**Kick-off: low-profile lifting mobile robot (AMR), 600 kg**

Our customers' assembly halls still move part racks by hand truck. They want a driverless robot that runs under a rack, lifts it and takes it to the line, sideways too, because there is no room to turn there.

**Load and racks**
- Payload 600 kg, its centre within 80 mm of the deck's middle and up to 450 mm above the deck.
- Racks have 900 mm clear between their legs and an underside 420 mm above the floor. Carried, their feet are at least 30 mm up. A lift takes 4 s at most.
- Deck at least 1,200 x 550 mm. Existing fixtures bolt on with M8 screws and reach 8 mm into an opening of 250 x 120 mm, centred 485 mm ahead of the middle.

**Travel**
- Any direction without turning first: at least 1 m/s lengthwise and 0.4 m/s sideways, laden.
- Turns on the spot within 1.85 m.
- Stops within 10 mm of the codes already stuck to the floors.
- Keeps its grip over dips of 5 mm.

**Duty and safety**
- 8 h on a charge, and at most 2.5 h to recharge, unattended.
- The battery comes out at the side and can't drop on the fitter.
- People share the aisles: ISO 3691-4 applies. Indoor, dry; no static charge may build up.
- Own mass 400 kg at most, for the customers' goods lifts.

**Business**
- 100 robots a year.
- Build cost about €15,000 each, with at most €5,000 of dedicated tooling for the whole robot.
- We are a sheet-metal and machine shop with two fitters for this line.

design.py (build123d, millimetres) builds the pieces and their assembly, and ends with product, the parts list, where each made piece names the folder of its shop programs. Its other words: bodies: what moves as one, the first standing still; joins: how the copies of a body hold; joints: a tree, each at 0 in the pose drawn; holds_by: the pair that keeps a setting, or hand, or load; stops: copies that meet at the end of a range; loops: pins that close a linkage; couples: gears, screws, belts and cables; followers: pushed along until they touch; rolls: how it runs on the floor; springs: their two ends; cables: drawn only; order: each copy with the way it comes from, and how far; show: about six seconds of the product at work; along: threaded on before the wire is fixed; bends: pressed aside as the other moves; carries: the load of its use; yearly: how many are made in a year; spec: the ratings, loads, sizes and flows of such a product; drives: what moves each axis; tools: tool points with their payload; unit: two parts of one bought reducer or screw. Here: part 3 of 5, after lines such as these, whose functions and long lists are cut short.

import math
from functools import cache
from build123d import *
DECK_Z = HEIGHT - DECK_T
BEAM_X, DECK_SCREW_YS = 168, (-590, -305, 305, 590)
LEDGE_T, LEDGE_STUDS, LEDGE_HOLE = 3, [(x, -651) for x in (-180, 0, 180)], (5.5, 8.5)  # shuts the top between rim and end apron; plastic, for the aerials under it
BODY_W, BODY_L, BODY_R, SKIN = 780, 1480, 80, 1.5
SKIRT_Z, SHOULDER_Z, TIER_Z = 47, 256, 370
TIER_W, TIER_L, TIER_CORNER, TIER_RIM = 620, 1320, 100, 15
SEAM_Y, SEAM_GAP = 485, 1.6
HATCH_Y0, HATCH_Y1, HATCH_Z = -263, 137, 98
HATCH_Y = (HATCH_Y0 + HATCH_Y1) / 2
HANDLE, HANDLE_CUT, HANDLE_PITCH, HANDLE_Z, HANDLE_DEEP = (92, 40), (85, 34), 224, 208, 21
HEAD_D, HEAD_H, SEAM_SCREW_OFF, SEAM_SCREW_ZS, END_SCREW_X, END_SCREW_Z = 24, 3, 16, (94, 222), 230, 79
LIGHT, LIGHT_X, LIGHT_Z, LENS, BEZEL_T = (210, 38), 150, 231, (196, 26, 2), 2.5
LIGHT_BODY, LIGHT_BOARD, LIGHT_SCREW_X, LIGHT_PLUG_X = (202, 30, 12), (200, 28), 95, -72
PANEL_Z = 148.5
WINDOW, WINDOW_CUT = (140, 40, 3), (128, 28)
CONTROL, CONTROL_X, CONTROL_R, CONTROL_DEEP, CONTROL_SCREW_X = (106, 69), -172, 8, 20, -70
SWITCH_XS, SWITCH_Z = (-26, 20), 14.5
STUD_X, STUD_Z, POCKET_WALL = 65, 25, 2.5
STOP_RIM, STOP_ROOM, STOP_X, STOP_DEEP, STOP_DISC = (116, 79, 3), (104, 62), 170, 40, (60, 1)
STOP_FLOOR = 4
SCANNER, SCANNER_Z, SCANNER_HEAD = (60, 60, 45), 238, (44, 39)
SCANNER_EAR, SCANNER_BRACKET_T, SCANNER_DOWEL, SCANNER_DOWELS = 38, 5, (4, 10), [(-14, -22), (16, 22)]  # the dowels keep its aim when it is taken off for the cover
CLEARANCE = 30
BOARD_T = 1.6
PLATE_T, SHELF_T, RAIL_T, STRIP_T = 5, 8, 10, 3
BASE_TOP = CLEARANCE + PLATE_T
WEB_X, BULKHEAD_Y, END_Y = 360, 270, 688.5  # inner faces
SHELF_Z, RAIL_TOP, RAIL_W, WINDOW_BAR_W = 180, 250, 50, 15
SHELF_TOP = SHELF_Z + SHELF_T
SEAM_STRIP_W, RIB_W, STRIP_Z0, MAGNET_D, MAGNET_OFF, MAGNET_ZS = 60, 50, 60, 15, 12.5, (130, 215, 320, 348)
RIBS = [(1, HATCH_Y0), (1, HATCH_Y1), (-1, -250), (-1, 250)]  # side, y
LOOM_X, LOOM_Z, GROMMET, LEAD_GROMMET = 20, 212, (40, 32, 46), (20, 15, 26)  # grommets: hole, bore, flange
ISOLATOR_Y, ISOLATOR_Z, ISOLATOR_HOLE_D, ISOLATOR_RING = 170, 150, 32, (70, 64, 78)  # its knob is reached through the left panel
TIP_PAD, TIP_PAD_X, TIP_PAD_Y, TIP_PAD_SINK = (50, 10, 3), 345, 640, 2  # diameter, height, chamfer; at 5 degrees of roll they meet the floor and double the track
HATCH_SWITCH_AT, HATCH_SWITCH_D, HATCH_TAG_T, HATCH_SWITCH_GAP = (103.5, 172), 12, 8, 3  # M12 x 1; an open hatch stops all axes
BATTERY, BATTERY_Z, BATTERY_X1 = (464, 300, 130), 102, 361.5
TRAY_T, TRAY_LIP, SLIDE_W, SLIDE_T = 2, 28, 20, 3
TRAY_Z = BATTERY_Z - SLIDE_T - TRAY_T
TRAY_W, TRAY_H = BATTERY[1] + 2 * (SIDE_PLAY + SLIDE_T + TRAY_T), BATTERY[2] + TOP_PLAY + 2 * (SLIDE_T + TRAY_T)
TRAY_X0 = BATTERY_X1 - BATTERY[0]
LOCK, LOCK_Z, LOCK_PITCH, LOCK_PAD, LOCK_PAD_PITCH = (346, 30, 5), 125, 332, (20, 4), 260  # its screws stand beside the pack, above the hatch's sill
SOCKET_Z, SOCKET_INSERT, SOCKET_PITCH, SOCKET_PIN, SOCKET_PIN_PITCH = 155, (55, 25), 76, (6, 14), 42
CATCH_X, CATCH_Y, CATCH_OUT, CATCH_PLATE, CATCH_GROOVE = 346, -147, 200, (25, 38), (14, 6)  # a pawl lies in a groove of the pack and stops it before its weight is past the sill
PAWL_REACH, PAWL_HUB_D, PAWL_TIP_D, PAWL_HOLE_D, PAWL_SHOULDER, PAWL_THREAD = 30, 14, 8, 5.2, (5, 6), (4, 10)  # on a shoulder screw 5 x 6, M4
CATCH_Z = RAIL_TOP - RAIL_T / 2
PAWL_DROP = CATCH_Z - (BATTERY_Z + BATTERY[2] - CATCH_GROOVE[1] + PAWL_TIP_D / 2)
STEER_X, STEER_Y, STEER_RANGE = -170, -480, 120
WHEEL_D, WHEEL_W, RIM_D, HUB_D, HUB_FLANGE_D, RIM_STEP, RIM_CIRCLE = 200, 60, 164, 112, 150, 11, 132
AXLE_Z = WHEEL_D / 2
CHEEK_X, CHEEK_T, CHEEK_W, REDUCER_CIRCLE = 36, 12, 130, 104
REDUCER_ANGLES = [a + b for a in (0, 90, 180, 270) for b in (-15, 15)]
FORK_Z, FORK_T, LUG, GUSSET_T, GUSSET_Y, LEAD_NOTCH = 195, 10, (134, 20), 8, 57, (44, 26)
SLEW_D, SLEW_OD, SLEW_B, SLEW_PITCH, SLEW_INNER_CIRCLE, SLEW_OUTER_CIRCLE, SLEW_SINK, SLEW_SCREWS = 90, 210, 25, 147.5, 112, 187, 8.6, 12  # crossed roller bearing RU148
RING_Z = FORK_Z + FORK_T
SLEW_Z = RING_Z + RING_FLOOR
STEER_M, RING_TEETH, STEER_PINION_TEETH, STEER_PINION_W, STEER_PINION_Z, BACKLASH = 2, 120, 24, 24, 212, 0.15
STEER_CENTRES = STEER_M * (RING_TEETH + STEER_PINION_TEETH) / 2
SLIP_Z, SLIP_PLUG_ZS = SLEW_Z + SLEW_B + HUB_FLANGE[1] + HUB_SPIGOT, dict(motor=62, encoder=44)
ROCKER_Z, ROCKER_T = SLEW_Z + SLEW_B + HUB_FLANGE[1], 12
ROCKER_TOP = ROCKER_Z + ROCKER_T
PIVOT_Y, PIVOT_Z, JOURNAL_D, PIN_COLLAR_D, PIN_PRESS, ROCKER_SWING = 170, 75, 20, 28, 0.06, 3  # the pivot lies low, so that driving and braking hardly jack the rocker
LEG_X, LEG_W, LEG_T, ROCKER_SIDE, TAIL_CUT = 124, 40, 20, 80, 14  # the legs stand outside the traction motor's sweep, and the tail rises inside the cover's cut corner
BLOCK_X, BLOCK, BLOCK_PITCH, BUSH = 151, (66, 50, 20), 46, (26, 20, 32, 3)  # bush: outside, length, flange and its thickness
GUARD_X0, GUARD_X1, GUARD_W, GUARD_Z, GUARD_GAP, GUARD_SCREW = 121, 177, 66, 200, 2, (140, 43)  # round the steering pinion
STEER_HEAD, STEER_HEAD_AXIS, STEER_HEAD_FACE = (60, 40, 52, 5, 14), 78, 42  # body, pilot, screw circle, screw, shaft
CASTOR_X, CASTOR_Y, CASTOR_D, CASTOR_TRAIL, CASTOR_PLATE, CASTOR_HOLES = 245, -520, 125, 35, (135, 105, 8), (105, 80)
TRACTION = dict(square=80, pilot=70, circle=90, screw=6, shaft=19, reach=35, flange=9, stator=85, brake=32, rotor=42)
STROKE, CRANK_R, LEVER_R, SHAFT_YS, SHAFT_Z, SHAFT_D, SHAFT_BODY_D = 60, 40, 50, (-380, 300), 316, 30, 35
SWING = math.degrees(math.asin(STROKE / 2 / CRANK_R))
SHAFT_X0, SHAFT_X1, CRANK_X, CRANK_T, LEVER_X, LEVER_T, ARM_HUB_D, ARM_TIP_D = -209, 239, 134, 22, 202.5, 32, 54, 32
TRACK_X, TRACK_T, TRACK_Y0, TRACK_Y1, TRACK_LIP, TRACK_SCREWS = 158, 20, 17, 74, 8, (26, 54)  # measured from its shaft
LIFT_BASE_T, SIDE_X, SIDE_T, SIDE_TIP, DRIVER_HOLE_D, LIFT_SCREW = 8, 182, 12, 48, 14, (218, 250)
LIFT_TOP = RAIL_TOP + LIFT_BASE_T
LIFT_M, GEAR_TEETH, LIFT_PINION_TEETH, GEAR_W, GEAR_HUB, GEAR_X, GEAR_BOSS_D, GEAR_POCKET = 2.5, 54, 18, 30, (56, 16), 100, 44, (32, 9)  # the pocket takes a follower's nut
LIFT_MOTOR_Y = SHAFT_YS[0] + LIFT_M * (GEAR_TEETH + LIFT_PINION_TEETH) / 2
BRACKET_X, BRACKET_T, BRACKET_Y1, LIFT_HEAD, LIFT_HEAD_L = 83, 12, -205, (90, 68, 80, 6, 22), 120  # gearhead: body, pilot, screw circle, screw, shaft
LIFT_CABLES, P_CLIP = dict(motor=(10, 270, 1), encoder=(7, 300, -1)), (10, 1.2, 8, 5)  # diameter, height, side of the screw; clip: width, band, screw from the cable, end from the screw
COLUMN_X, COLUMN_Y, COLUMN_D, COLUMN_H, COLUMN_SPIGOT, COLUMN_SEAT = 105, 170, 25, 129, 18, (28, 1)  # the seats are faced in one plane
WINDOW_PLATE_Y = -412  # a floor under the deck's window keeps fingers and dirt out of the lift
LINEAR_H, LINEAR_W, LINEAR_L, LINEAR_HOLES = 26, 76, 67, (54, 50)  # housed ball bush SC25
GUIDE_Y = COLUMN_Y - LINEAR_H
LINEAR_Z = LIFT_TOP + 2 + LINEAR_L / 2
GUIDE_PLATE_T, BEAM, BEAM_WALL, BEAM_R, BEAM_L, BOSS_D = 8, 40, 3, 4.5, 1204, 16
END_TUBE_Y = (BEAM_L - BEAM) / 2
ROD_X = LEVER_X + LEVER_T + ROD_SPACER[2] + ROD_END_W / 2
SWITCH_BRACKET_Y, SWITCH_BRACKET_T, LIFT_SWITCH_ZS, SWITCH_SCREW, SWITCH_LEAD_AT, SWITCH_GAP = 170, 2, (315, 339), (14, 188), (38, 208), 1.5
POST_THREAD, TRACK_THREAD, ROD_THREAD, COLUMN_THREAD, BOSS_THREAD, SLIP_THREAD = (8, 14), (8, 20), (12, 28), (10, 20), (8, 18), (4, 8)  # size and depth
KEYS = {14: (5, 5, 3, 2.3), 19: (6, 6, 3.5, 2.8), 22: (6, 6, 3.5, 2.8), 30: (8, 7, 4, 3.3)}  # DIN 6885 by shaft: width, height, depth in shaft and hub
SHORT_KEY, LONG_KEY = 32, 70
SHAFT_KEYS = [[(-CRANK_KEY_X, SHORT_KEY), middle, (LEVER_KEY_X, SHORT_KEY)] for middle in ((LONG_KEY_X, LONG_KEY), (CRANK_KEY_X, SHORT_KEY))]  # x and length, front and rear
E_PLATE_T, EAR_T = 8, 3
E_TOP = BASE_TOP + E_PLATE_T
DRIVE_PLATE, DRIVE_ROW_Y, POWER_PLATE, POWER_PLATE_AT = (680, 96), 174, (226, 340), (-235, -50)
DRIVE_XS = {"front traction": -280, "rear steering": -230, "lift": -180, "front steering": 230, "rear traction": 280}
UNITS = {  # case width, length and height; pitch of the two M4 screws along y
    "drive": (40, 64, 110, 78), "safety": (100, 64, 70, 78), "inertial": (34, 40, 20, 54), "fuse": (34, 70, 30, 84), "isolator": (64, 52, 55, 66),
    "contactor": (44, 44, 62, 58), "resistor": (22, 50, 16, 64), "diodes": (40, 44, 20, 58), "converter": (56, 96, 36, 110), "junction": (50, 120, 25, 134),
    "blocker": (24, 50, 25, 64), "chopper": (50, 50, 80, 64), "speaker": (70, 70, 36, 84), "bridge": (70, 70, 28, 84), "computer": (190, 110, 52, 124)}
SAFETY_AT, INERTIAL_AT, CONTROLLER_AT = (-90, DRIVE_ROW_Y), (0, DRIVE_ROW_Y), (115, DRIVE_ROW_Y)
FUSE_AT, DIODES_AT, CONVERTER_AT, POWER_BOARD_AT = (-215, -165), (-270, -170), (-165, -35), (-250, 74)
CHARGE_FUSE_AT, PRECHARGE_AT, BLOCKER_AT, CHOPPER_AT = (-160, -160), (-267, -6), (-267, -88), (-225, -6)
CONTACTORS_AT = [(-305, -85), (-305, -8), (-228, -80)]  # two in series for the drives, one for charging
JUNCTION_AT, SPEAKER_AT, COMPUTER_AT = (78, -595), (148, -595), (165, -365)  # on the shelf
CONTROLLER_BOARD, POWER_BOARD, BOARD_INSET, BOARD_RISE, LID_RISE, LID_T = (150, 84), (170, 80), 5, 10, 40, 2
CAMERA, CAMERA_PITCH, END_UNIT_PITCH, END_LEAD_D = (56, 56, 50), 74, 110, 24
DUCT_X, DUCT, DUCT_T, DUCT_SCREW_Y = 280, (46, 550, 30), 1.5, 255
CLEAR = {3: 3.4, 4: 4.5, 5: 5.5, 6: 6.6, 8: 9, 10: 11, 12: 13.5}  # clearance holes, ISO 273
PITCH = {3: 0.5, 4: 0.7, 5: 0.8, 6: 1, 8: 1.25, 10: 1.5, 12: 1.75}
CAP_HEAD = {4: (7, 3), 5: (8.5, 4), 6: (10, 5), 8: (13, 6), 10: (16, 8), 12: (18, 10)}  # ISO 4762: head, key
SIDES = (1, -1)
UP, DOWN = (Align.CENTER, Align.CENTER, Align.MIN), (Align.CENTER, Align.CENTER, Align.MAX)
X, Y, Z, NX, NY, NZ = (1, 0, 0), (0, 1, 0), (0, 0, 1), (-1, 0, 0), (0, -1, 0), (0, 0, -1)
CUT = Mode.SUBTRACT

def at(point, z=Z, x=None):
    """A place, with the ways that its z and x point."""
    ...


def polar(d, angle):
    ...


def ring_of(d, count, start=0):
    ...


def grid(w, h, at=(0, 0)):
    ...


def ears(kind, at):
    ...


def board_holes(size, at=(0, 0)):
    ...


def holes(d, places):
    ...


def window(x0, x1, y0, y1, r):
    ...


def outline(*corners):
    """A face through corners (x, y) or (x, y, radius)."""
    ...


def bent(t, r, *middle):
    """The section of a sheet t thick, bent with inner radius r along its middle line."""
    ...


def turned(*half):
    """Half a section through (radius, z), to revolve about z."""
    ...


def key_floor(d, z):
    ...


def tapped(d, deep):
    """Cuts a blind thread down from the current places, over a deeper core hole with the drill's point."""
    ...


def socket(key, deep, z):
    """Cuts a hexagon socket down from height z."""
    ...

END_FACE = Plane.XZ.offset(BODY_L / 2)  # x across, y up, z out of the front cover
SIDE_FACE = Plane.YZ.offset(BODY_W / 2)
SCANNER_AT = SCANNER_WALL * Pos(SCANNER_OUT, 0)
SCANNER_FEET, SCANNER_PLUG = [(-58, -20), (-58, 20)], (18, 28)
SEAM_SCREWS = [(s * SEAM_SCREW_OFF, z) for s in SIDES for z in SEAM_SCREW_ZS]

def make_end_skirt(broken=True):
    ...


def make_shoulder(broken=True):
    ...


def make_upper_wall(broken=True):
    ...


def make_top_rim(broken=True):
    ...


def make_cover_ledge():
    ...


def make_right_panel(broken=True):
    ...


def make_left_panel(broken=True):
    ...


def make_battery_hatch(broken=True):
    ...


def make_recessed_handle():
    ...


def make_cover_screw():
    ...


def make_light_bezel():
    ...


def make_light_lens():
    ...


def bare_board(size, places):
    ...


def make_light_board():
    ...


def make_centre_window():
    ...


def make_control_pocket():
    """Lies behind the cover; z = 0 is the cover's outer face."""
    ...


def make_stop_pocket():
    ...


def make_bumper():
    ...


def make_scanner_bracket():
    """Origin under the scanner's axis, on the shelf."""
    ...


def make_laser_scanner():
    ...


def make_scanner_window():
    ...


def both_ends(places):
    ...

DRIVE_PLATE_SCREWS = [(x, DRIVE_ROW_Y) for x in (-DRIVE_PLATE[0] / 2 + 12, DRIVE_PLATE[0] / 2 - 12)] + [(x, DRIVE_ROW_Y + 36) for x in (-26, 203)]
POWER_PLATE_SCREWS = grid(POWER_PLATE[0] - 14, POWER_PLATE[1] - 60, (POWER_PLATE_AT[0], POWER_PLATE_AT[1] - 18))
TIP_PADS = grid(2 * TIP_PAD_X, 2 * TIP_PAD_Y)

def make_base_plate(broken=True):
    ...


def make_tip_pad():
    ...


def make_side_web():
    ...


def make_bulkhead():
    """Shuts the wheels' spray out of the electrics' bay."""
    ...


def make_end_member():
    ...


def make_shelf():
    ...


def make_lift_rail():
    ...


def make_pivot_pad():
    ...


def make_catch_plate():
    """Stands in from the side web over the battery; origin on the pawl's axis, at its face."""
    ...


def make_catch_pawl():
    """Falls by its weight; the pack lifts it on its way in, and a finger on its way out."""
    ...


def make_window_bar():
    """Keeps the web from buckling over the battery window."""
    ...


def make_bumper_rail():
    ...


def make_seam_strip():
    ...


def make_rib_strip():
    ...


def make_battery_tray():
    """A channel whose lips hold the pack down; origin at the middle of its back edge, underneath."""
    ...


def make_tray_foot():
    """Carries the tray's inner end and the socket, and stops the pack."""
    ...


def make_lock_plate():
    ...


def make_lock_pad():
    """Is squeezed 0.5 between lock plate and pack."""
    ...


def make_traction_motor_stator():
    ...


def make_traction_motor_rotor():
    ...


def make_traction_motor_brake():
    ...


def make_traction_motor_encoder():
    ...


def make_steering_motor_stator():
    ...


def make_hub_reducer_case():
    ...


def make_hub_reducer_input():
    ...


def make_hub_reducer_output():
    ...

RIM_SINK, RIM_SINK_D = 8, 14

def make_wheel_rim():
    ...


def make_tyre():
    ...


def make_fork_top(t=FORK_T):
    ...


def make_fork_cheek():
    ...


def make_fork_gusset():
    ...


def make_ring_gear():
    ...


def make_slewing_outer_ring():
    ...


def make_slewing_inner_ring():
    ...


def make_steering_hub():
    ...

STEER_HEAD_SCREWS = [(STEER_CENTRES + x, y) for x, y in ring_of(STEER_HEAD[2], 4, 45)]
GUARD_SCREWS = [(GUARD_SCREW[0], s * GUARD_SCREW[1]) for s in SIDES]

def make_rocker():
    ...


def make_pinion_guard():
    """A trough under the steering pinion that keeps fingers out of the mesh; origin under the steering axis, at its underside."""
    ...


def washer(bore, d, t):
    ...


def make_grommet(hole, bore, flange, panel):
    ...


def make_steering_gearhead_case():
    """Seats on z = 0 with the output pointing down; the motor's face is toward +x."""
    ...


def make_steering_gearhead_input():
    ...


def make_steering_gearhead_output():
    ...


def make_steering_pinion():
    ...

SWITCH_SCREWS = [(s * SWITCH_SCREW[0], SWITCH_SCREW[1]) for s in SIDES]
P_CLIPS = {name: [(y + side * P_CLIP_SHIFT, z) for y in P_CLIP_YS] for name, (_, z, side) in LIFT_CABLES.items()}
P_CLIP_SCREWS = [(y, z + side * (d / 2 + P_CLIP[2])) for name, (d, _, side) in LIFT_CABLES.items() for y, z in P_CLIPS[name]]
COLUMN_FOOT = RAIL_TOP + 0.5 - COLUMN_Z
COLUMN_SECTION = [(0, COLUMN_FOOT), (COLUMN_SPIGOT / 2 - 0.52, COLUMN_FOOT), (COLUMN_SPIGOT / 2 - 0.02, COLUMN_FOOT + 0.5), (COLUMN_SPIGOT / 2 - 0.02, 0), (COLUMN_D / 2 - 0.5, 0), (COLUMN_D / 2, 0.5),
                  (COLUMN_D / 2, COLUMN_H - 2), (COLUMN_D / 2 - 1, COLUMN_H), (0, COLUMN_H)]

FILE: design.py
@cache
def make_guide_column():
    with BuildPart() as column:
        revolve(turned(*COLUMN_SECTION), Axis.Z)
        with Locations(Location((0, 0, COLUMN_FOOT), (180, 0, 0))):
            tapped(*COLUMN_THREAD)
    return column.part


@cache
def make_linear_bush():
    with BuildPart() as block:
        half = [(LINEAR_W / 2, 0), (LINEAR_W / 2, 42), (18, 42), (14, 51.5)]
        extrude(Plane.XZ * outline(*half, *[(-x, z) for x, z in half[::-1]]), LINEAR_L / 2, both=True)
        with Locations(Location((0, 0, LINEAR_H), (90, 0, 0))):
            Cylinder(20, LINEAR_L, mode=CUT)
            Cylinder(20, 59)
            Cylinder(COLUMN_D / 2 + 0.02, LINEAR_L, mode=CUT)
        with Locations(*grid(*LINEAR_HOLES)):
            Cylinder(3.5, 42, align=UP, mode=CUT)
            Cylinder(4, 18, align=UP, mode=CUT)
    return block.part


def square_tube(length):
    with BuildPart() as tube:
        with BuildSketch():
            RectangleRounded(BEAM, BEAM, BEAM_R)
            RectangleRounded(BEAM - 2 * BEAM_WALL, BEAM - 2 * BEAM_WALL, BEAM_R - BEAM_WALL, mode=CUT)
        extrude(amount=length / 2, both=True)
    return tube.part


TRACK_SCREW_YS = [y + s for y in SHAFT_YS for s in TRACK_SCREWS]
KEY_HOLE_D = 15


@cache
def make_deck_beam():
    """Runs along z; +x is up."""
    with BuildPart() as beam:
        add(square_tube(BEAM_L))
        for d, places, deep in ((BOSS_D, DECK_SCREW_YS, BEAM), (CLEAR[8], TRACK_SCREW_YS, BEAM), (KEY_HOLE_D, TRACK_SCREW_YS, BEAM / 2)):
            with Locations(*[Location((BEAM / 2, 0, y), (0, 90, 0)) for y in places]):
                Cylinder(d / 2, deep, align=DOWN, mode=CUT)
    return beam.part


@cache
def make_end_tube():
    return square_tube(2 * BEAM_X - BEAM)


@cache
def make_window_plate():
    """Lies flush with the tubes' tops, with its edges in their corner rounds."""
    reach = round(BEAM_R - math.sqrt(BEAM_R ** 2 - (BEAM_R - SKIN) ** 2) - 0.05, 1)
    x, y = BEAM_X - BEAM / 2 + reach, BEAM / 2 - END_TUBE_Y - reach
    with BuildPart() as plate:
        extrude(outline((-x, y, 3), (x, y, 3), (x, WINDOW_PLATE_Y), (-x, WINDOW_PLATE_Y)), SKIN, dir=Z)
    return plate.part


BOSS_SECTION = [(0, 0), (BOSS_D / 2 - 1, 0), (BOSS_D / 2 - 0.05, 1), (BOSS_D / 2 - 0.05, BEAM - 1), (BOSS_D / 2 - 1, BEAM), (0, BEAM)]


@cache
def make_beam_boss():
    with BuildPart() as boss:
        revolve(turned(*BOSS_SECTION), Axis.Z)
        with Locations((0, 0, BEAM)):
            tapped(*BOSS_THREAD)
    return boss.part


LINEAR_SCREWS = [p for s in SIDES for p in grid(*LINEAR_HOLES, (s * COLUMN_X, LINEAR_Z))]


@cache
def make_guide_plate():
    """The lowered deck stands on its foot."""
    x, low, top = BEAM_X - BEAM / 2, LIFT_TOP, DECK_Z - BEAM_R - 0.5
    with BuildPart() as plate:
        with BuildSketch():
            add(outline((-x, top), (-x, low, 4), (x, low, 4), (x, top)))
            window(-105, 105, LINEAR_Z + 42, top - 16, 12)
            holes(CLEAR[8], LINEAR_SCREWS)
        extrude(amount=GUIDE_PLATE_T)
    return plate.part


@cache
def make_switch_bracket():
    t = SWITCH_BRACKET_T
    with BuildPart() as bracket:
        extrude(Plane.YZ * bent(t, t, (SWITCH_SCREW[1] + 8, t / 2), (SWITCH_BRACKET_Y, t / 2), (SWITCH_BRACKET_Y, LIFT_SWITCH_ZS[1] - LIFT_TOP + 12)), SWITCH_SCREW[0] + 8, both=True)
        with Locations(*[Location((0, SWITCH_BRACKET_Y, z - LIFT_TOP), (90, 0, 0)) for z in LIFT_SWITCH_ZS]):
            Cylinder(4.25, 2 * t, mode=CUT)
        with Locations(*[(*p, t) for p in SWITCH_SCREWS]):
            Hole(CLEAR[4] / 2)
    return bracket.part


# ================================================================ Electrics, but for the controls
DRIVE_UNITS = [("drive", (x, DRIVE_ROW_Y)) for x in DRIVE_XS.values()] + [("safety", SAFETY_AT), ("inertial", INERTIAL_AT)]
POWER_UNITS = [("fuse", FUSE_AT), ("fuse", CHARGE_FUSE_AT), ("resistor", PRECHARGE_AT), ("diodes", DIODES_AT), ("converter", CONVERTER_AT), ("blocker", BLOCKER_AT), ("chopper", CHOPPER_AT),
               *[("contactor", at) for at in CONTACTORS_AT]]
PORT_H = 12
PORTS = {  # plugs and terminals on top of each unit: diameter, then x and y by name
    "drive": (15, dict(supply=(-10, -20), motor=(10, -20), safety=(10, 0), encoder=(10, 20), bus_in=(-10, 2), bus_out=(-10, 20))),
    "safety": (15, {"front": (36, -20), "coil_1": (-12, -20), "coil_2": (-36, -20), "link": (12, -20), "rear": (12, 20), "torque_off": (-36, 20), "hatch": (36, 20),
                    "lift": (-36, 0), "rear steering": (-12, 0), "front traction": (-12, 20), "front steering": (36, 0), "rear traction": (12, 0)}),
    "inertial": (10, dict(bus=(0, 0))),
    "fuse": (16, dict(a=(0, 24), b=(0, -24))),
    "isolator": (16, dict(line=(-19, -16), load=(19, 16), dock=(-19, 16), charge=(19, -16))),
    "blocker": (10, dict(anode=(0, 16), cathode=(0, -16))),
    "chopper": (12, dict(bus=(0, 12))),
    "diodes": (8, dict(battery=(-11, 14), dock=(0, 14), out=(11, 14), signal=(11, 0))),
    "contactor": (12, dict(a=(0, -13), b=(0, 13), coil=(14, 0))),
    "resistor": (8, dict(a=(0, -18), b=(0, 18))),
    "converter": (10, dict(plus=(-14, -36), minus=(14, -36), out=(0, 36))),
    "junction": (12, dict(light_1=(-13, -48), light_2=(13, -48), controls=(-13, -30), stop=(13, -30), camera=(-13, -12), bumper=(13, -12), scanner=(13, 6), switch_1=(-13, 6), switch_2=(-13, 24),
                          speaker=(13, 24), reset=(0, -39), release=(0, -21), safety=(16, 47), signal=(0, 47), ethernet=(-16, 47))),
    "speaker": (8, dict(lead=(-27, 27))),
    "bridge": (10, dict(lead=(0, 22))),
    "computer": (10, dict(rear=(-75, -40), bridge=(-45, -40))),
}
COMPUTER_SIDE = dict(camera=20, front=0, supply=-20)  # plugs on its inner side, along y
CONTROLLER_PLUGS = dict(supply=(-56, -33), safety=(-36, -33), charge=(-16, -33), front=(20, -33), drives=(56, -33),
                        inertial=(-56, 33), computer=(-42, 33), raised=(-28, 33), lowered=(-14, 33), rear=(20, 33), battery=(56, 33))
POWER_PLUGS = {"plus": (-20, -26), "minus": (62, -26), "charge": (42, -26), "converter": (22, -26),
               "front traction": (-62, 29), "rear steering": (-39, 29), "lift": (-16, 29), "front steering": (16, 29), "chopper": (39, 29), "rear traction": (62, 29)}


def electrical_unit(kind):
    """A case with two screw ears, and its plugs on top."""
    w, length, h, pitch = UNITS[kind]
    with BuildPart() as unit:
        with BuildSketch():
            RectangleRounded(min(w, 40), pitch + 12, 4)
            holes(CLEAR[4], ears(kind, (0, 0)))
        extrude(amount=EAR_T)
        with BuildSketch():
            RectangleRounded(w, length, w / 2 - 1 if kind == "contactor" else 3)
        extrude(amount=h)
        d, places = PORTS[kind]
        with Locations(*[(*p, h) for p in places.values()]):
            Cylinder(d / 2, PORT_H, align=UP)
    return unit.part


@cache
def make_servo_drive():
    w, _, h, _ = UNITS["drive"]
    with BuildPart() as drive:
        add(electrical_unit("drive"))
        with Locations((w / 2, 0, EAR_T + 4)):  # cooling fins
            with GridLocations(0, 10, 1, 5):
                Box(8, 5, h - 16, align=UP, mode=CUT)
    return drive.part


@cache
def make_safety_controller():
    return electrical_unit("safety")


@cache
def make_inertial_sensor():
    return electrical_unit("inertial")


@cache
def make_fuse():
    return electrical_unit("fuse")


@cache
def make_precharge_resistor():
    return electrical_unit("resistor")


@cache
def make_isolator():
    """Seats on the inside of the web at z = 0; its knob stands through it."""
    with BuildPart() as isolator:
        add(electrical_unit("isolator"))
        Cylinder(15, PLATE_T + 6, align=DOWN)
        Box(8, 29, BODY_W / 2 - WEB_X - 2, align=DOWN)
    return isolator.part


@cache
def make_supply_diodes():
    return electrical_unit("diodes")


@cache
def make_charge_diode():
    return electrical_unit("blocker")


@cache
def make_brake_chopper():
    w, _, h, _ = UNITS["chopper"]
    with BuildPart() as chopper:
        add(electrical_unit("chopper"))
        with Locations(*[(s * w / 2, 0, EAR_T + 4) for s in SIDES]):  # cooling fins
            with GridLocations(0, 10, 1, 4):
                Box(12, 5, h, align=UP, mode=CUT)
    return chopper.part


@cache
def make_contactor():
    return electrical_unit("contactor")


@cache
def make_converter():
    with BuildPart() as converter:
        add(electrical_unit("converter"))
        with Locations((0, 0, UNITS["converter"][2])):
            with GridLocations(10, 0, 5, 1):
                Box(3, 54, 8, align=UP)
    return converter.part


@cache
def make_junction_box():
    return electrical_unit("junction")


@cache
def make_speaker():
    with BuildPart() as speaker:
        add(electrical_unit("speaker"))
        with Locations((0, 0, UNITS["speaker"][2])):
            Cone(10, 27, 10, align=DOWN, mode=CUT)
    return speaker.part


@cache
def make_wifi_bridge():
    with BuildPart() as bridge:
        add(electrical_unit("bridge"))
        with Locations(*[(s * 24, -25, UNITS["bridge"][2]) for s in SIDES]):  # aerials, which reach up to the plastic ledge and the gap under the deck
            Cone(5, 3.5, TIER_Z - 8 - SHELF_TOP - UNITS["bridge"][2], align=UP)
    return bridge.part

@cache
def make_navigation_computer():
    w, _, h, _ = UNITS["computer"]
    with BuildPart() as computer:
        add(electrical_unit("computer"))
        with Locations((0, 0, h)):
            with GridLocations(0, 10, 1, 6):
                Box(w - 16, 5, 8, align=DOWN, mode=CUT)
        with Locations(*[at((-w / 2, y, LOOM_Z - SHELF_TOP), NX) for y in COMPUTER_SIDE.values()]):
            Cylinder(5, PORT_H, align=UP)
    return computer.part


def mounting_plate(size, centre, units, board, board_at, screws):
    with BuildPart() as plate:
        with BuildSketch():
            with Locations(centre):
                RectangleRounded(*size, 6)
            holes(4, [p for kind, at in units for p in ears(kind, at)])
            holes(3, board_holes(board, board_at))
            holes(CLEAR[5], screws)
        extrude(amount=E_PLATE_T)
    return plate.part


@cache
def make_drive_plate():
    return mounting_plate(DRIVE_PLATE, (0, DRIVE_ROW_Y), DRIVE_UNITS, CONTROLLER_BOARD, CONTROLLER_AT, DRIVE_PLATE_SCREWS)


@cache
def make_power_plate():
    return mounting_plate(POWER_PLATE, POWER_PLATE_AT, POWER_UNITS, POWER_BOARD, POWER_BOARD_AT, POWER_PLATE_SCREWS)


@cache
def make_controller_board():
    return bare_board(CONTROLLER_BOARD, board_holes(CONTROLLER_BOARD))


@cache
def make_power_board():
    return bare_board(POWER_BOARD, board_holes(POWER_BOARD))


def board_lid(size, plugs, slot):
    """A roof over a board, slotted from its edges for the leads."""
    with BuildPart() as lid:
        with BuildSketch():
            RectangleRounded(*size, 2)
            holes(CLEAR[3], board_holes(size))
            with Locations(*[(x, y + math.copysign(slot, y)) for x, y in plugs.values()]):
                SlotCenterToCenter(2 * slot, slot, rotation=90, mode=CUT)
        extrude(amount=LID_T)
    return lid.part


@cache
def make_controller_lid():
    return board_lid(CONTROLLER_BOARD, CONTROLLER_PLUGS, 8)


@cache
def make_power_lid():
    return board_lid(POWER_BOARD, POWER_PLUGS, 10)


DUCT_DROP = (70, 224)  # the cables leave the duct downward between these


@cache
def make_cable_duct():
    (w, length, h), t = DUCT, DUCT_T
    x = (w - t) / 2
    with BuildPart() as duct:
        extrude(Plane.XZ * bent(t, t, (-x, h), (-x, t / 2), (x, t / 2), (x, h)), length / 2, both=True)
        with BuildSketch():
            with Locations((0, sum(DUCT_DROP) / 2)):
                RectangleRounded(w - 6 * t - 1, DUCT_DROP[1] - DUCT_DROP[0], 6)
            with Locations((0, -DUCT_SCREW_Y), (0, DUCT_SCREW_Y)):
                Circle(CLEAR[4] / 2)
        extrude(amount=t, mode=CUT)
    return duct.part


@cache
def make_battery():
    """Origin at the middle of its back face, underneath."""
    length, w, h = BATTERY
    with BuildPart() as battery:
        Box(length, w, h, align=(Align.MIN, Align.CENTER, Align.MIN))
        fillet(battery.edges().filter_by(Axis.X), 3)
        with Locations((0, 0, SOCKET_Z - BATTERY_Z)):  # its plug, and room for the socket's screws
            Box(10, SOCKET_PITCH + 20, SOCKET_INSERT[1] + 7, align=(Align.MIN, Align.CENTER, Align.CENTER), mode=CUT)
        with Locations(*[at((10, s * SOCKET_PIN_PITCH / 2, SOCKET_Z - BATTERY_Z), X) for s in SIDES]):
            Cylinder(SOCKET_PIN[0] / 2 + 0.1, SOCKET_PIN[1] + 1, align=UP, mode=CUT)
        with BuildSketch(Plane.XY.offset(h)):  # the pawl runs in this groove
            with Locations((CATCH_X - TRAY_X0, CATCH_Y - HATCH_Y)):
                RectangleRounded(CATCH_OUT + PAWL_REACH + PAWL_TIP_D / 2, CATCH_GROOVE[0], 2, align=(Align.MAX, Align.CENTER))
        extrude(amount=-CATCH_GROOVE[1], mode=CUT)
        extrude(Plane.XY.offset(55) * bent(5, 3, (length, -70), (length + 16, -70), (length + 16, 70), (length, 70)), 14, dir=Z)  # pull handle
    return battery.part


@cache
def make_battery_socket():
    """Seats on the back of the tray foot at z = 0; its insert floats in the flange, and two pins lead it into the pack."""
    with BuildPart() as part:
        with BuildSketch():
            RectangleRounded(SOCKET_PITCH + 14, SOCKET_INSERT[1] + 9, 4)
            holes(4, [(s * SOCKET_PITCH / 2, 0) for s in SIDES])
        extrude(amount=10)
        with BuildSketch():
            RectangleRounded(*SOCKET_INSERT, 3)
        extrude(amount=-PLATE_T - 10)
        with Locations(*[(s * SOCKET_PIN_PITCH / 2, 0, -PLATE_T - 10) for s in SIDES]):
            Cylinder(SOCKET_PIN[0] / 2, SOCKET_PIN[1], align=DOWN)
        chamfer(part.edges().group_by(Axis.Z)[0], 2)
        with Locations((-16, 0, 10), (16, 0, 10)):
            Cylinder(9, PORT_H, align=UP)
        with Locations((0, 0, 10)):  # signal plug
            Cylinder(5, PORT_H, align=UP)
    return part.part


@cache
def make_slide_strip():
    with BuildPart() as strip:
        Box(BATTERY[0], SLIDE_W, SLIDE_T, align=UP)
        chamfer(strip.edges().group_by(Axis.Z)[-1].filter_by(Axis.Y), 1.5)
    return strip.part


def eared_case(size, pitch):
    with BuildPart() as case:
        with BuildSketch():
            RectangleRounded(pitch + 12, 16, 4)
            holes(CLEAR[4], [(-pitch / 2, 0), (pitch / 2, 0)])
        extrude(amount=EAR_T)
        with BuildSketch():
            RectangleRounded(*size[:2], 3)
        extrude(amount=size[2])
    return case.part


CAMERA_PLUG_Z = 38


@cache
def make_floor_camera():
    with BuildPart() as camera:
        add(eared_case(CAMERA, CAMERA_PITCH))
        Cone(24, 8, 30, align=UP, mode=CUT)  # ring light and lens
        with Locations(at((CAMERA[0] / 2, 0, CAMERA_PLUG_Z), X)):
            Cylinder(4, 8, align=DOWN, mode=CUT)
    return camera.part


END_GAP = BODY_L / 2 - END_Y - PLATE_T


@cache
def make_depth_camera():
    with BuildPart() as camera:
        add(eared_case((92, 25, END_GAP - 6), END_UNIT_PITCH))
        with Locations(*[(x, 0, END_GAP - 6) for x in (-30, -8, 30)]):
            Cylinder(6, 2, align=DOWN, mode=CUT)
    return camera.part


@cache
def make_charge_contacts():
    with BuildPart() as block:
        add(eared_case((96, WINDOW_CUT[1] - 2, END_GAP), END_UNIT_PITCH))
        with Locations((-25, 0, END_GAP), (25, 0, END_GAP)):
            Box(36, 16, 2, align=UP)
        Cylinder(END_LEAD_D / 2 - 0.5, PLATE_T + 3, align=DOWN)  # an insulating collar for its leads
        Cylinder(END_LEAD_D / 2 - 3, PLATE_T + 3, align=DOWN, mode=CUT)
    return block.part


SENSOR_L = 60


@cache
def make_proximity_switch(d=8):
    """Senses at z = 0."""
    with BuildPart() as switch:
        revolve(turned((0, 0), (d / 2 - 0.6, 0), (d / 2, 0.6), (d / 2, SENSOR_L), (0, SENSOR_L)), Axis.Z)
    return switch.part


@cache
def make_stop_disc():
    return washer(22.3, *STOP_DISC)


@cache
def make_stop_button_body():
    with BuildPart() as body:
        revolve(turned((0, -13), (11, -13), (11, 0), (14.75, 0), (14.75, 11, 1.2), (9.2, 11), (9.2, 5), (0, 5)), Axis.Z)
    return body.part


@cache
def make_stop_button_head():
    with BuildPart() as head:
        revolve(turned((0, 10.2), (9, 10.2), (9, 20), (17, 20), (20, 26), (20, 39, 4), (0, 39)), Axis.Z)
        with Locations((0, 0, 26)):
            with PolarLocations(20.4, 24):
                Cylinder(1, 8, align=UP, mode=CUT)
    return head.part


@cache
def make_stop_button_contacts():
    with BuildPart() as contacts:
        with Locations((0, 0, -13)):
            Box(29.5, 29.5, 6, align=DOWN)
        with Locations((-5, 0, -19), (5, 0, -19)):
            Box(9.7, 38, 28, align=DOWN)
    return contacts.part


@cache
def make_toggle_switch():
    """Its case seats on the back of the pocket at z = 0."""
    with BuildPart() as switch:
        Box(28, 16, 16, align=DOWN)
        revolve(turned((0, 0), (6, 0), (6, 10), (5, 11), (0, 11)), Axis.Z)
        with Locations(Location((0, 0, 8), (-11, 0, 0))):
            Cone(1.8, 2.6, 16, align=UP)
    return switch.part


@cache
def make_push_button():
    with BuildPart() as button:
        revolve(turned((0, -22), (7, -22), (7, -14), (8, -14), (8, 0), (9.5, 0), (9.5, 3), (8.3, 3), (8.3, 11, 1.5), (0, 11)), Axis.Z)
    return button.part


# ================================================================ Fasteners
@cache
def make_cap_screw(d, length):
    head, key = CAP_HEAD[d]
    with BuildPart() as screw:
        revolve(turned((0, -length), (d / 2 - 0.6, -length), (d / 2, 0.6 - length), (d / 2, 0), (head / 2, 0), (head / 2, 0.9 * d), (head / 2 - 0.1 * d, d), (0, d)), Axis.Z)
        socket(key, 0.55 * d, d)
    return screw.part


@cache
def make_countersunk_screw(length):
    with BuildPart() as screw:
        revolve(turned((0, -length), (3.2, -length), (4, 0.8 - length), (4, -4.95), (8.95, 0), (0, 0)), Axis.Z)
        socket(5, 3.5, 0)
    return screw.part


@cache
def make_pan_screw(d, length):
    with BuildPart() as screw:
        revolve(turned((0, -length), (d / 2 - 0.4, -length), (d / 2, 0.6 - length), (d / 2, 0), (2.75, 0), (2.75, 2.4, 1.3), (0, 2.4)), Axis.Z)
        with Locations((0, 0, 2.4)):
            Box(3, 0.6, 1.4, align=DOWN, mode=CUT)
            Box(0.6, 3, 1.4, align=DOWN, mode=CUT)
    return screw.part


@cache
def make_shoulder_screw():
    """Its shoulder seats at z = 0."""
    (d, length), r = PAWL_SHOULDER, PAWL_THREAD[0] / 2
    with BuildPart() as screw:
        revolve(turned((0, -8), (r - 0.4, -8), (r, -7.6), (r, -2), (r - 0.5, -2), (r - 0.5, 0), (d / 2, 0), (d / 2, length), (4.5, length), (4.5, length + 4, 0.4), (0, length + 4)), Axis.Z)
        socket(2.5, 2, length + 4)
    return screw.part


@cache
def make_set_screw(d, length):
    with BuildPart() as screw:
        revolve(turned((0, -length), (d / 2 - 0.6, -length), (d / 2, 0.6 - length), (d / 2, 0), (0, 0)), Axis.Z)
        socket(d / 2, 0.4 * length, 0)
    return screw.part


@cache
def make_nut(d, flats, h):
    with BuildPart() as nut:
        with BuildSketch():
            RegularPolygon(flats / 2, 6, major_radius=False)
            Circle(d / 2, mode=CUT)
        extrude(amount=h)
    return nut.part


@cache
def make_washer(bore, d, t):
    return washer(bore, d, t)


@cache
def make_clinch_nut():
    with BuildPart() as nut:
        revolve(turned((3, -0.9), (4.35, -0.9), (4.35, 0), (5.5, 0), (5.5, 4), (3, 4)), Axis.Z)
    return nut.part


@cache
def make_standoff(d, flats, length, stud):
    with BuildPart() as standoff:
        with BuildSketch():
            RegularPolygon(flats / 2, 6, major_radius=False)
        extrude(amount=length)
        Cylinder(d / 2, stud, align=DOWN)
        with Locations((0, 0, length)):
            Cylinder(d / 2, 2.2 * d, align=DOWN, mode=CUT)
    return standoff.part


@cache
def make_lid_standoff():
    d, flats, stud, undercut = 3, 5.5, 6, 1.5 * PITCH[3]
    with BuildPart() as standoff:
        Cylinder(0.59 * flats, LID_RISE, align=UP)
        chamfer(standoff.edges().filter_by(GeomType.CIRCLE), 0.08 * flats)
        with BuildSketch():
            RegularPolygon(flats / 2, 6, major_radius=False, rotation=30)
        extrude(amount=LID_RISE, mode=Mode.INTERSECT)
        with Locations((0, 0, LID_RISE)):
            Cylinder(d / 2, stud, align=DOWN, mode=CUT)
        Cylinder(d / 2 - 0.65 * PITCH[d], undercut, align=DOWN)
        with Locations((0, 0, -undercut)):
            Cylinder(d / 2, stud - undercut, align=DOWN)
        chamfer(standoff.edges().group_by(Axis.Z)[0], 0.6 * PITCH[d])
    return standoff.part


@cache
def make_weld_stud(length):
    with BuildPart() as stud:
        Cylinder(2, length, align=UP)
        Cylinder(2.75, 0.8, align=UP)
    return stud.part


@cache
def make_pin(d, length, lead):
    with BuildPart() as pin:
        Cylinder(d / 2, length, align=UP)
        chamfer(pin.edges().filter_by(GeomType.CIRCLE), lead)
    return pin.part


@cache
def make_key(shaft, length):
    width, height = KEYS[shaft][:2]
    with BuildPart() as key:
        with BuildSketch():
            SlotOverall(length, width)
        extrude(amount=height)
    return key.part


# ================================================================ Places
ENDS = [Location(), Rot(0, 0, 180)]  # front, rear
REAR, FLIP = ENDS[1], Rot(180, 0, 0)
UPRIGHT = Plane.YZ.location  # a plate that stands along the robot


def on(places, z=0, flipped=False):
    return [Pos(x, y, z) * (FLIP if flipped else Location()) for x, y in places]


def each(frames, *places):
    """Every place in every frame; a place may be a list of places."""
    return [frame * p for frame in frames for group in places for p in (group if isinstance(group, list) else [group])]


COVERS = each(ENDS, END_FACE.location)
LIGHTS = each(COVERS, on([(-LIGHT_X, LIGHT_Z), (LIGHT_X, LIGHT_Z)]))
CONTROLS = each(COVERS, Pos(CONTROL_X, PANEL_Z))
STOPS = each(COVERS, Pos(STOP_X, PANEL_Z))
STUDS = [(STUD_X, -STUD_Z), (STUD_X, STUD_Z)]
TOGGLES, BUTTONS = [(x, SWITCH_Z) for x in SWITCH_XS], [(x, -SWITCH_Z) for x in SWITCH_XS]
POCKET_BACK, STOP_FACE, LIGHT_BACK = -CONTROL_DEEP - POCKET_WALL, STOP_DISC[1] - STOP_DEEP, -LIGHT_BODY[2] - BOARD_T
SEAMS = each(ENDS, on([(0, -SEAM_Y), (0, SEAM_Y)]))
SEAM_FIXINGS = each(SEAMS, [SIDE_FACE.location * Pos(p) for p in SEAM_SCREWS])
END_FIXINGS = each(COVERS, on([(-END_SCREW_X, END_SCREW_Z), (END_SCREW_X, END_SCREW_Z)]))
END_UNITS = each(COVERS, Pos(0, PANEL_Z, -END_GAP))
SCANNERS = each(ENDS, SCANNER_AT)
SHELF_UNITS = [(ENDS[0], "junction", JUNCTION_AT), (REAR, "junction", JUNCTION_AT), (ENDS[0], "speaker", SPEAKER_AT), (REAR, "bridge", SPEAKER_AT), (REAR, "computer", COMPUTER_AT)]
BOARD_Z = E_TOP + BOARD_RISE
LID_Z = BOARD_Z + BOARD_T + LID_RISE
BOARD_POSTS = board_holes(CONTROLLER_BOARD, CONTROLLER_AT) + board_holes(POWER_BOARD, POWER_BOARD_AT)
MAGNETS = [at((BODY_W / 2 - SKIN if z < SHOULDER_Z else TIER_W / 2 - SKIN, y, z), NX) for y in (HATCH_Y0 + MAGNET_OFF, HATCH_Y1 - MAGNET_OFF) for z in MAGNET_ZS]
SOCKET = at((TRAY_X0 - PLATE_T, HATCH_Y, SOCKET_Z), NX, Y)
TRAY_MIDDLE = Pos(TRAY_X0 + 2 + BATTERY[0] / 2, HATCH_Y, TRAY_Z)
SLIDES = each([TRAY_MIDDLE], *[[at((0, s * (BATTERY[1] / 2 - SLIDE_W), TRAY_T), Z, X), at((0, s * (TRAY_W / 2 - TRAY_T), 25), (0, -s, 0), X),
                                at((0, s * (BATTERY[1] - SLIDE_W) / 2, TRAY_H - TRAY_T), NZ, X)] for s in SIDES])  # on floor, side and lip
CATCH_AT = Pos(CATCH_X, CATCH_Y - PAWL_SHOULDER[1] / 2, CATCH_Z)
PAWL_AT = at((CATCH_X, CATCH_Y + PLATE_T / 2, CATCH_Z), NY, X)
PAWL_LIFT = math.degrees(math.atan2(PAWL_DROP, PAWL_REACH) + math.asin((SHOULDER_Z - SKIN - CATCH_Z - PAWL_TIP_D / 2) / math.hypot(PAWL_DROP, PAWL_REACH)))
HATCH_TAG = at((BODY_W / 2 - SKIN, *HATCH_SWITCH_AT), NX, Y)
HATCH_SWITCH = HATCH_TAG * Pos(0, 0, HATCH_TAG_T + HATCH_SWITCH_GAP)
LEDGES = each(ENDS, Pos(0, 0, TIER_Z - SKIN))
ISOLATOR_AT = at((-WEB_X, -ISOLATOR_Y, ISOLATOR_Z), X, Y)
LOCK_AT = Pos(WEB_X + PLATE_T, HATCH_Y, LOCK_Z) * UPRIGHT
CAMERA_AT = Pos(0, 0, CLEARANCE - EAR_T) * Rot(0, 0, 90)

MODULES = each(ENDS, Pos(STEER_X, STEER_Y))
WHEELS = each(MODULES, at((0, 0, AXLE_Z), X, Y))
CHEEKS = each(WHEELS, Pos(0, 0, CHEEK_X))
TRACTION_MOTORS = each(CHEEKS, Pos(0, 0, CHEEK_T) * Rot(0, 180, 0))
STEER_HEADS = each(MODULES, Pos(STEER_CENTRES, 0, ROCKER_TOP))
STEER_PINIONS = each(MODULES, Pos(STEER_CENTRES, 0) * Rot(0, 0, 180 / STEER_PINION_TEETH))
STEER_INPUTS = each(STEER_HEADS, at((STEER_HEAD_FACE, 0, STEER_HEAD_AXIS), X, Y))
STEERING_MOTORS = each(STEER_INPUTS, FLIP)
LEGS, BLOCKS = (each(MODULES, [at((s * x, PIVOT_Y, PIVOT_Z), (s, 0, 0), (0, s, 0)) for s in SIDES]) for x in (LEG_X, BLOCK_X))
SWITCH_TIP_Z = RING_Z + SWITCH_GAP
SLIP_RINGS = each(MODULES, Pos(0, 0, SLIP_Z))
CASTORS = on(both_ends([(CASTOR_X, CASTOR_Y)]), SHELF_Z)


def across(x, y, angle):
    """On an axis across the robot at the lift shafts' height, turned about it from +y."""
    return at((x, y, SHAFT_Z), X, (0, *polar(2, angle)))


SHAFTS = [across(0, y, 180 - SWING) for y in SHAFT_YS]
CRANKS = each(SHAFTS, Pos(0, 0, CRANK_X), Pos(0, 0, -CRANK_X - CRANK_T))
LEVERS = each(SHAFTS, Pos(0, 0, LEVER_X))
GEAR_AT = SHAFTS[0] * Pos(0, 0, GEAR_X - GEAR_HUB[1])
SET_SCREW_R = SHAFT_D / 2 + KEYS[SHAFT_D][1] - KEYS[SHAFT_D][2] + 10  # its tip bears on the key
FOLLOWERS = each(SHAFTS, Pos(-CRANK_R, 0, CRANK_X + CRANK_T), Pos(-CRANK_R, 0, -CRANK_X - CRANK_T) * FLIP)
ROD_PINS = each(LEVERS, Pos(0, -LEVER_R, LEVER_T))
ROD_ENDS = [at((ROD_X, pin.position.Y, pin.position.Z), way, Z) for pin, way in zip(ROD_PINS, (NY, Y))]
HOLDERS = [at((s * (SIDE_X + SIDE_T), y, SHAFT_Z), (s, 0, 0), (0, s, 0)) for y in SHAFT_YS for s in SIDES]
SHORT_KEYS = [shaft * key_floor(SHAFT_D, x) for shaft, keys in zip(SHAFTS, SHAFT_KEYS) for x, length in keys if length == SHORT_KEY]
LIFT_HEAD_AT = across(BRACKET_X, LIFT_MOTOR_Y, 0)
LIFT_OUTPUT = across(BRACKET_X, LIFT_MOTOR_Y, 180 + (180 - GEAR_TEETH * (180 - SWING)) / LIFT_PINION_TEETH)
LIFT_MOTOR = across(BRACKET_X - LIFT_HEAD_L, LIFT_MOTOR_Y, -90)
P_CLIPS_AT = {name: [at((-SIDE_X, *p), X, (0, 0, LIFT_CABLES[name][2])) for p in places] for name, places in P_CLIPS.items()}
P_CLIP_HEADS = [at((2 * P_CLIP[1] - SIDE_X, *p), X) for p in P_CLIP_SCREWS]
LINEARS = each(ENDS, [at((s * COLUMN_X, -GUIDE_Y, LINEAR_Z), NY, X) for s in SIDES])
DECK_SCREWS = [(s * BEAM_X, y) for s in SIDES for y in DECK_SCREW_YS]


def flange_screws(m):
    return on(ring_of(m["circle"], 4, 45), -m["flange"], True)


if __name__ == "__main__":
    assembly = Compound(children=[
        Pos(0, 0, CLEARANCE) * make_base_plate(),  # Base plate-1
        *[p * make_side_web() for p in each(ENDS, Pos(WEB_X, 0) * UPRIGHT)],  # Side web
        *[p * make_bulkhead() for p in each(ENDS, Plane.XZ.offset(BULKHEAD_Y).location)],  # Bulkhead
        *[p * make_end_member() for p in each(ENDS, Plane.XZ.offset(END_Y).location)],  # End member
        *[p * make_shelf() for p in each(ENDS, Pos(0, 0, SHELF_Z))],  # Shelf
        *[p * make_lift_rail() for p in each(ENDS, Pos(0, -LIFT_SCREW[1], RAIL_TOP - RAIL_T))],  # Lift rail
        *[p * make_window_bar() for p in each(ENDS, Pos(WEB_X + PLATE_T, 0, RAIL_TOP - RAIL_T))],  # Window bar
        *[p * make_pivot_pad() for p in each(MODULES, on([(s * (BLOCK_X + BLOCK[2] / 2), PIVOT_Y) for s in SIDES], BASE_TOP))],  # Pivot pad
        CATCH_AT * make_catch_plate(),  # Catch plate-1
        *[p * make_tip_pad() for p in on(TIP_PADS, CLEARANCE - TIP_PAD[1])],  # Tip pad
        *[p * make_countersunk_screw(25) for p in on(TIP_PADS, CLEARANCE - TIP_PAD[1] + TIP_PAD_SINK, True)],  # Tip pad screw
        *[p * make_nut(8, 13, 9.2) for p in on(TIP_PADS, BASE_TOP)],  # Tip pad nut
        *[p * make_bumper_rail() for p in each(ENDS, Pos(0, 0, CLEARANCE))],  # Bumper rail
        *[p * make_seam_strip() for p in SEAMS],  # Seam strip
        *[p * make_clinch_nut() for p in each(SEAM_FIXINGS, Pos(0, 0, -SKIN - STRIP_T) * FLIP)],  # Clinch nut
        *[Rot(0, 0, 90 - 90 * side) * Pos(0, side * y) * make_rib_strip() for side, y in RIBS],  # Rib strip
        *[p * make_pin(MAGNET_D, STRIP_T, 0.2) for p in MAGNETS],  # Hatch magnet
        Pos(TRAY_X0, HATCH_Y, TRAY_Z) * make_battery_tray(),  # Battery tray-1
        Pos(TRAY_X0 - PLATE_T, HATCH_Y, BASE_TOP) * UPRIGHT * make_tray_foot(),  # Tray foot-1
        *[p * make_slide_strip() for p in SLIDES],  # Slide strip
        SOCKET * make_battery_socket(),  # Battery socket-1
        *[SOCKET * p * make_cap_screw(4, 12) for p in on([(s * SOCKET_PITCH / 2, 0) for s in SIDES], -PLATE_T, True)],  # Socket screw
        Pos(TRAY_X0, HATCH_Y, BATTERY_Z) * make_battery(),  # Battery-1
        PAWL_AT * make_catch_pawl(),  # Catch pawl-1
        CATCH_AT * at((0, 0, 0), Y) * make_shoulder_screw(),  # Pawl screw-1
        HATCH_SWITCH * make_proximity_switch(HATCH_SWITCH_D),  # Hatch switch-1
        at((WEB_X + PLATE_T, *HATCH_SWITCH_AT), X, Z) * make_nut(HATCH_SWITCH_D, 18, 6),  # Hatch switch nut-1
        LOCK_AT * make_lock_plate(),  # Lock plate-1
        *[LOCK_AT * Pos(s * LOCK_PAD_PITCH / 2, 0) * make_lock_pad() for s in SIDES],  # Lock pad
        *[LOCK_AT * Pos(s * LOCK_PITCH / 2, 0, LOCK[2]) * make_cap_screw(5, 12) for s in SIDES],  # Lock plate screw

        *[p * make_end_skirt() for p in ENDS],  # End skirt
        *[p * make_shoulder() for p in each(ENDS, Pos(0, 0, SHOULDER_Z - SKIN))],  # Cover shoulder
        *[p * make_upper_wall() for p in each(ENDS, Pos(0, 0, SHOULDER_Z))],  # Upper wall
        *[p * make_top_rim() for p in each(ENDS, Pos(0, 0, TIER_Z - SKIN))],  # Top rim
        *[p * make_cover_ledge() for p in each(LEDGES, Pos(0, 0, -LEDGE_T))],  # Cover ledge
        *[p * make_weld_stud(12) for p in each(LEDGES, on(LEDGE_STUDS, 0, True))],  # Ledge stud
        *[p * make_washer(4.3, 12, 1) for p in each(LEDGES, on(LEDGE_STUDS, -LEDGE_T, True))],  # Ledge washer
        *[p * make_nut(4, 7, 5) for p in each(LEDGES, on(LEDGE_STUDS, -LEDGE_T - 1, True))],  # Ledge nut
        Location() * make_right_panel(),  # Right panel-1
        REAR * make_left_panel(),  # Left panel-1
        at(((SKIN - BODY_W) / 2, -ISOLATOR_Y, ISOLATOR_Z), X) * make_grommet(*ISOLATOR_RING, SKIN),  # Isolator grommet-1
        Pos(0, HATCH_Y) * make_battery_hatch(),  # Battery hatch-1
        HATCH_TAG * make_pin(HATCH_SWITCH_D, HATCH_TAG_T, 0.3),  # Hatch tag-1
        *[SIDE_FACE.location * Pos(HATCH_Y + s * HANDLE_PITCH / 2, HANDLE_Z) * make_recessed_handle() for s in SIDES],  # Recessed handle
        *[p * make_cover_screw() for p in SEAM_FIXINGS + END_FIXINGS],  # Cover screw
        *[p * make_standoff(6, 10, END_GAP - SKIN, 10) for p in each(END_FIXINGS, Pos(0, 0, -END_GAP))],  # Cover standoff
        *[p * make_nut(6, 10, 3) for p in each(END_FIXINGS, Pos(0, 0, -END_GAP - PLATE_T) * FLIP)],  # Standoff nut
        *[p * make_bumper() for p in each(ENDS, Pos(0, 0, CLEARANCE))],  # Bumper
        *[p * make_light_bezel() for p in LIGHTS],  # Light bezel
        *[p * make_light_lens() for p in each(LIGHTS, Pos(0, 0, BEZEL_T - LENS[2]))],  # Light lens
        *[p * make_light_board() for p in each(LIGHTS, Pos(0, 0, LIGHT_BACK))],  # Light board
        *[p * make_pan_screw(2.9, 9.5) for p in each(LIGHTS, on([(s * LIGHT_SCREW_X, 0) for s in SIDES], LIGHT_BACK, True))],  # Light screw
        COVERS[0] * Pos(0, PANEL_Z) * make_centre_window(),  # Centre window-1
        *[p * make_control_pocket() for p in CONTROLS],  # Control pocket
        *[p * make_weld_stud(10) for p in each(CONTROLS, on(STUDS, -SKIN, True))],  # Weld stud
        *[p * make_washer(4.3, 9, 0.8) for p in each(CONTROLS, on(STUDS, -SKIN - 3, True))],  # Stud washer
        *[p * make_nut(4, 7, 3.2) for p in each(CONTROLS, on(STUDS, -SKIN - 3.8, True))],  # Stud nut
        *[p * make_pan_screw(2.9, 9.5) for p in each(CONTROLS, Pos(CONTROL_SCREW_X, 0))],  # Pocket screw
        *[p * make_toggle_switch() for p in each(CONTROLS, on(TOGGLES[:1], POCKET_BACK))],  # Toggle switch
        *[p * make_toggle_switch() for p in each(CONTROLS, on(TOGGLES[1:], POCKET_BACK))],  # Release toggle
        *[p * make_nut(12, 18, 6) for p in each(CONTROLS, on(TOGGLES, -CONTROL_DEEP))],  # Toggle nut
        *[p * make_push_button() for p in each(CONTROLS, on(BUTTONS[:1], -CONTROL_DEEP))],  # Start button
        *[p * make_push_button() for p in each(CONTROLS, on(BUTTONS[1:], -CONTROL_DEEP))],  # Reset button
        *[p * make_nut(16, 24, 8) for p in each(CONTROLS, on(BUTTONS, POCKET_BACK, True))],  # Button nut
        *[p * make_stop_pocket() for p in STOPS],  # Stop pocket
        *[p * make_stop_disc() for p in each(STOPS, Pos(0, 0, -STOP_DEEP))],  # Stop disc
        *[p * make_stop_button_body() for p in each(STOPS, Pos(0, 0, STOP_FACE))],  # Emergency stop body
        *[p * make_stop_button_head() for p in each(STOPS, Pos(0, 0, STOP_FACE))],  # Emergency stop head
        *[p * make_washer(22, 29, 6) for p in each(STOPS, Pos(0, 0, -STOP_DEEP - STOP_FLOOR) * FLIP)],  # Emergency stop nut
        *[p * make_stop_button_contacts() for p in each(STOPS, Pos(0, 0, STOP_FACE))],  # Emergency stop contacts
        *[p * make_scanner_bracket() for p in each(SCANNERS, Pos(0, 0, SHELF_TOP))],  # Scanner bracket
        *[p * make_cap_screw(5, 12) for p in each(SCANNERS, on(SCANNER_FEET, SHELF_TOP + SCANNER_BRACKET_T))],  # Bracket screw
        *[p * make_pin(*SCANNER_DOWEL, 0.4) for p in each(SCANNERS, on(SCANNER_DOWELS, SCANNER_Z - SCANNER_BRACKET_T))],  # Scanner dowel
        *[p * make_laser_scanner() for p in each(SCANNERS, Pos(0, 0, SCANNER_Z))],  # Laser scanner
        *[p * make_scanner_window() for p in each(SCANNERS, Pos(0, 0, SCANNER_Z + SCANNER[2]))],  # Scanner window
        *[p * make_cap_screw(4, 8) for p in each(SCANNERS, on([(0, s * SCANNER_EAR) for s in SIDES], SCANNER_Z + EAR_T))],  # Scanner screw

        *[p * make_fork_top() for p in each(MODULES, Pos(0, 0, FORK_Z))],  # Fork top
        *[p * make_fork_cheek() for p in CHEEKS],  # Fork cheek

        *[p * make_fork_gusset() for p in each(MODULES, [at((CHEEK_X + CHEEK_T, s * GUSSET_Y + GUSSET_T / 2, FORK_Z), NY, X) for s in SIDES])],  # Fork gusset
        *[p * make_hub_reducer_case() for p in CHEEKS],  # Hub reducer case
        *[p * make_hub_reducer_input() for p in each(TRACTION_MOTORS, FLIP)],  # Hub reducer input
        *[p * make_hub_reducer_output() for p in CHEEKS],  # Hub reducer output
        *[p * make_cap_screw(8, 20) for p in each(CHEEKS, on([polar(REDUCER_CIRCLE, a) for a in REDUCER_ANGLES], CHEEK_T))],  # Reducer screw
        *[p * make_wheel_rim() for p in WHEELS],  # Wheel rim
        *[p * make_tyre() for p in WHEELS],  # Tyre
        *[p * make_cap_screw(8, 45) for p in each(WHEELS, on(ring_of(RIM_CIRCLE, 8), RIM_SINK - WHEEL_W / 2, True))],  # Rim screw
        *[p * make_traction_motor_stator() for p in TRACTION_MOTORS],  # Traction motor stator
        *[p * make_traction_motor_rotor() for p in TRACTION_MOTORS],  # Traction motor rotor
        *[p * make_traction_motor_brake() for p in TRACTION_MOTORS],  # Traction motor brake
        *[p * make_traction_motor_encoder() for p in TRACTION_MOTORS],  # Traction motor encoder
        *[p * make_cap_screw(6, 20) for p in each(TRACTION_MOTORS, flange_screws(TRACTION))],  # Traction motor screw
        *[p * make_ring_gear() for p in each(MODULES, Pos(0, 0, RING_Z))],  # Ring gear
        *[p * make_slewing_outer_ring() for p in each(MODULES, Pos(0, 0, SLEW_Z))],  # Steering bearing outer ring
        *[p * make_slewing_inner_ring() for p in each(MODULES, Pos(0, 0, SLEW_Z))],  # Steering bearing inner ring
        *[p * make_cap_screw(8, 35) for p in each(MODULES, on(ring_of(SLEW_OUTER_CIRCLE, SLEW_SCREWS), SLEW_Z + SLEW_B - SLEW_SINK))],  # Ring gear screw
        *[p * make_steering_hub() for p in each(MODULES, Pos(0, 0, SLEW_Z + SLEW_B))],  # Steering hub
        *[p * make_rocker() for p in each(MODULES, Pos(0, 0, ROCKER_Z))],  # Rocker
        *[p * make_cap_screw(8, 35) for p in each(MODULES, on(ring_of(SLEW_INNER_CIRCLE, SLEW_SCREWS), ROCKER_TOP))],  # Hub screw
        *[p * make_steering_gearhead_case() for p in STEER_HEADS],  # Steering gearhead case
        *[p * make_steering_gearhead_input() for p in STEER_INPUTS],  # Steering gearhead input
        *[p * make_steering_gearhead_output() for p in each(STEER_PINIONS, Pos(0, 0, ROCKER_TOP))],  # Steering gearhead output
        *[p * make_cap_screw(5, 20) for p in each(MODULES, on(STEER_HEAD_SCREWS, ROCKER_Z, True))],  # Steering gearhead screw
        *[p * make_key(STEER_HEAD[4], 20) for p in each(STEER_PINIONS, key_floor(STEER_HEAD[4], STEER_PINION_Z + STEER_PINION_W / 2))],  # Steering pinion key
        *[p * make_steering_pinion() for p in each(STEER_PINIONS, Pos(0, 0, STEER_PINION_Z))],  # Steering pinion
        *[p * make_washer(5.5, 18, 2) for p in each(STEER_PINIONS, Pos(0, 0, STEER_PINION_Z) * FLIP)],  # Steering pinion washer
        *[p * make_cap_screw(5, 12) for p in each(STEER_PINIONS, Pos(0, 0, STEER_PINION_Z - 2) * FLIP)],  # Steering pinion screw
        *[p * make_pinion_guard() for p in each(MODULES, Pos(0, 0, GUARD_Z))],  # Pinion guard
        *[p * make_cap_screw(4, 8) for p in each(MODULES, on(GUARD_SCREWS, ROCKER_Z - SKIN, True))],  # Guard screw
        *[p * make_steering_motor_stator() for p in STEERING_MOTORS],  # Steering motor stator
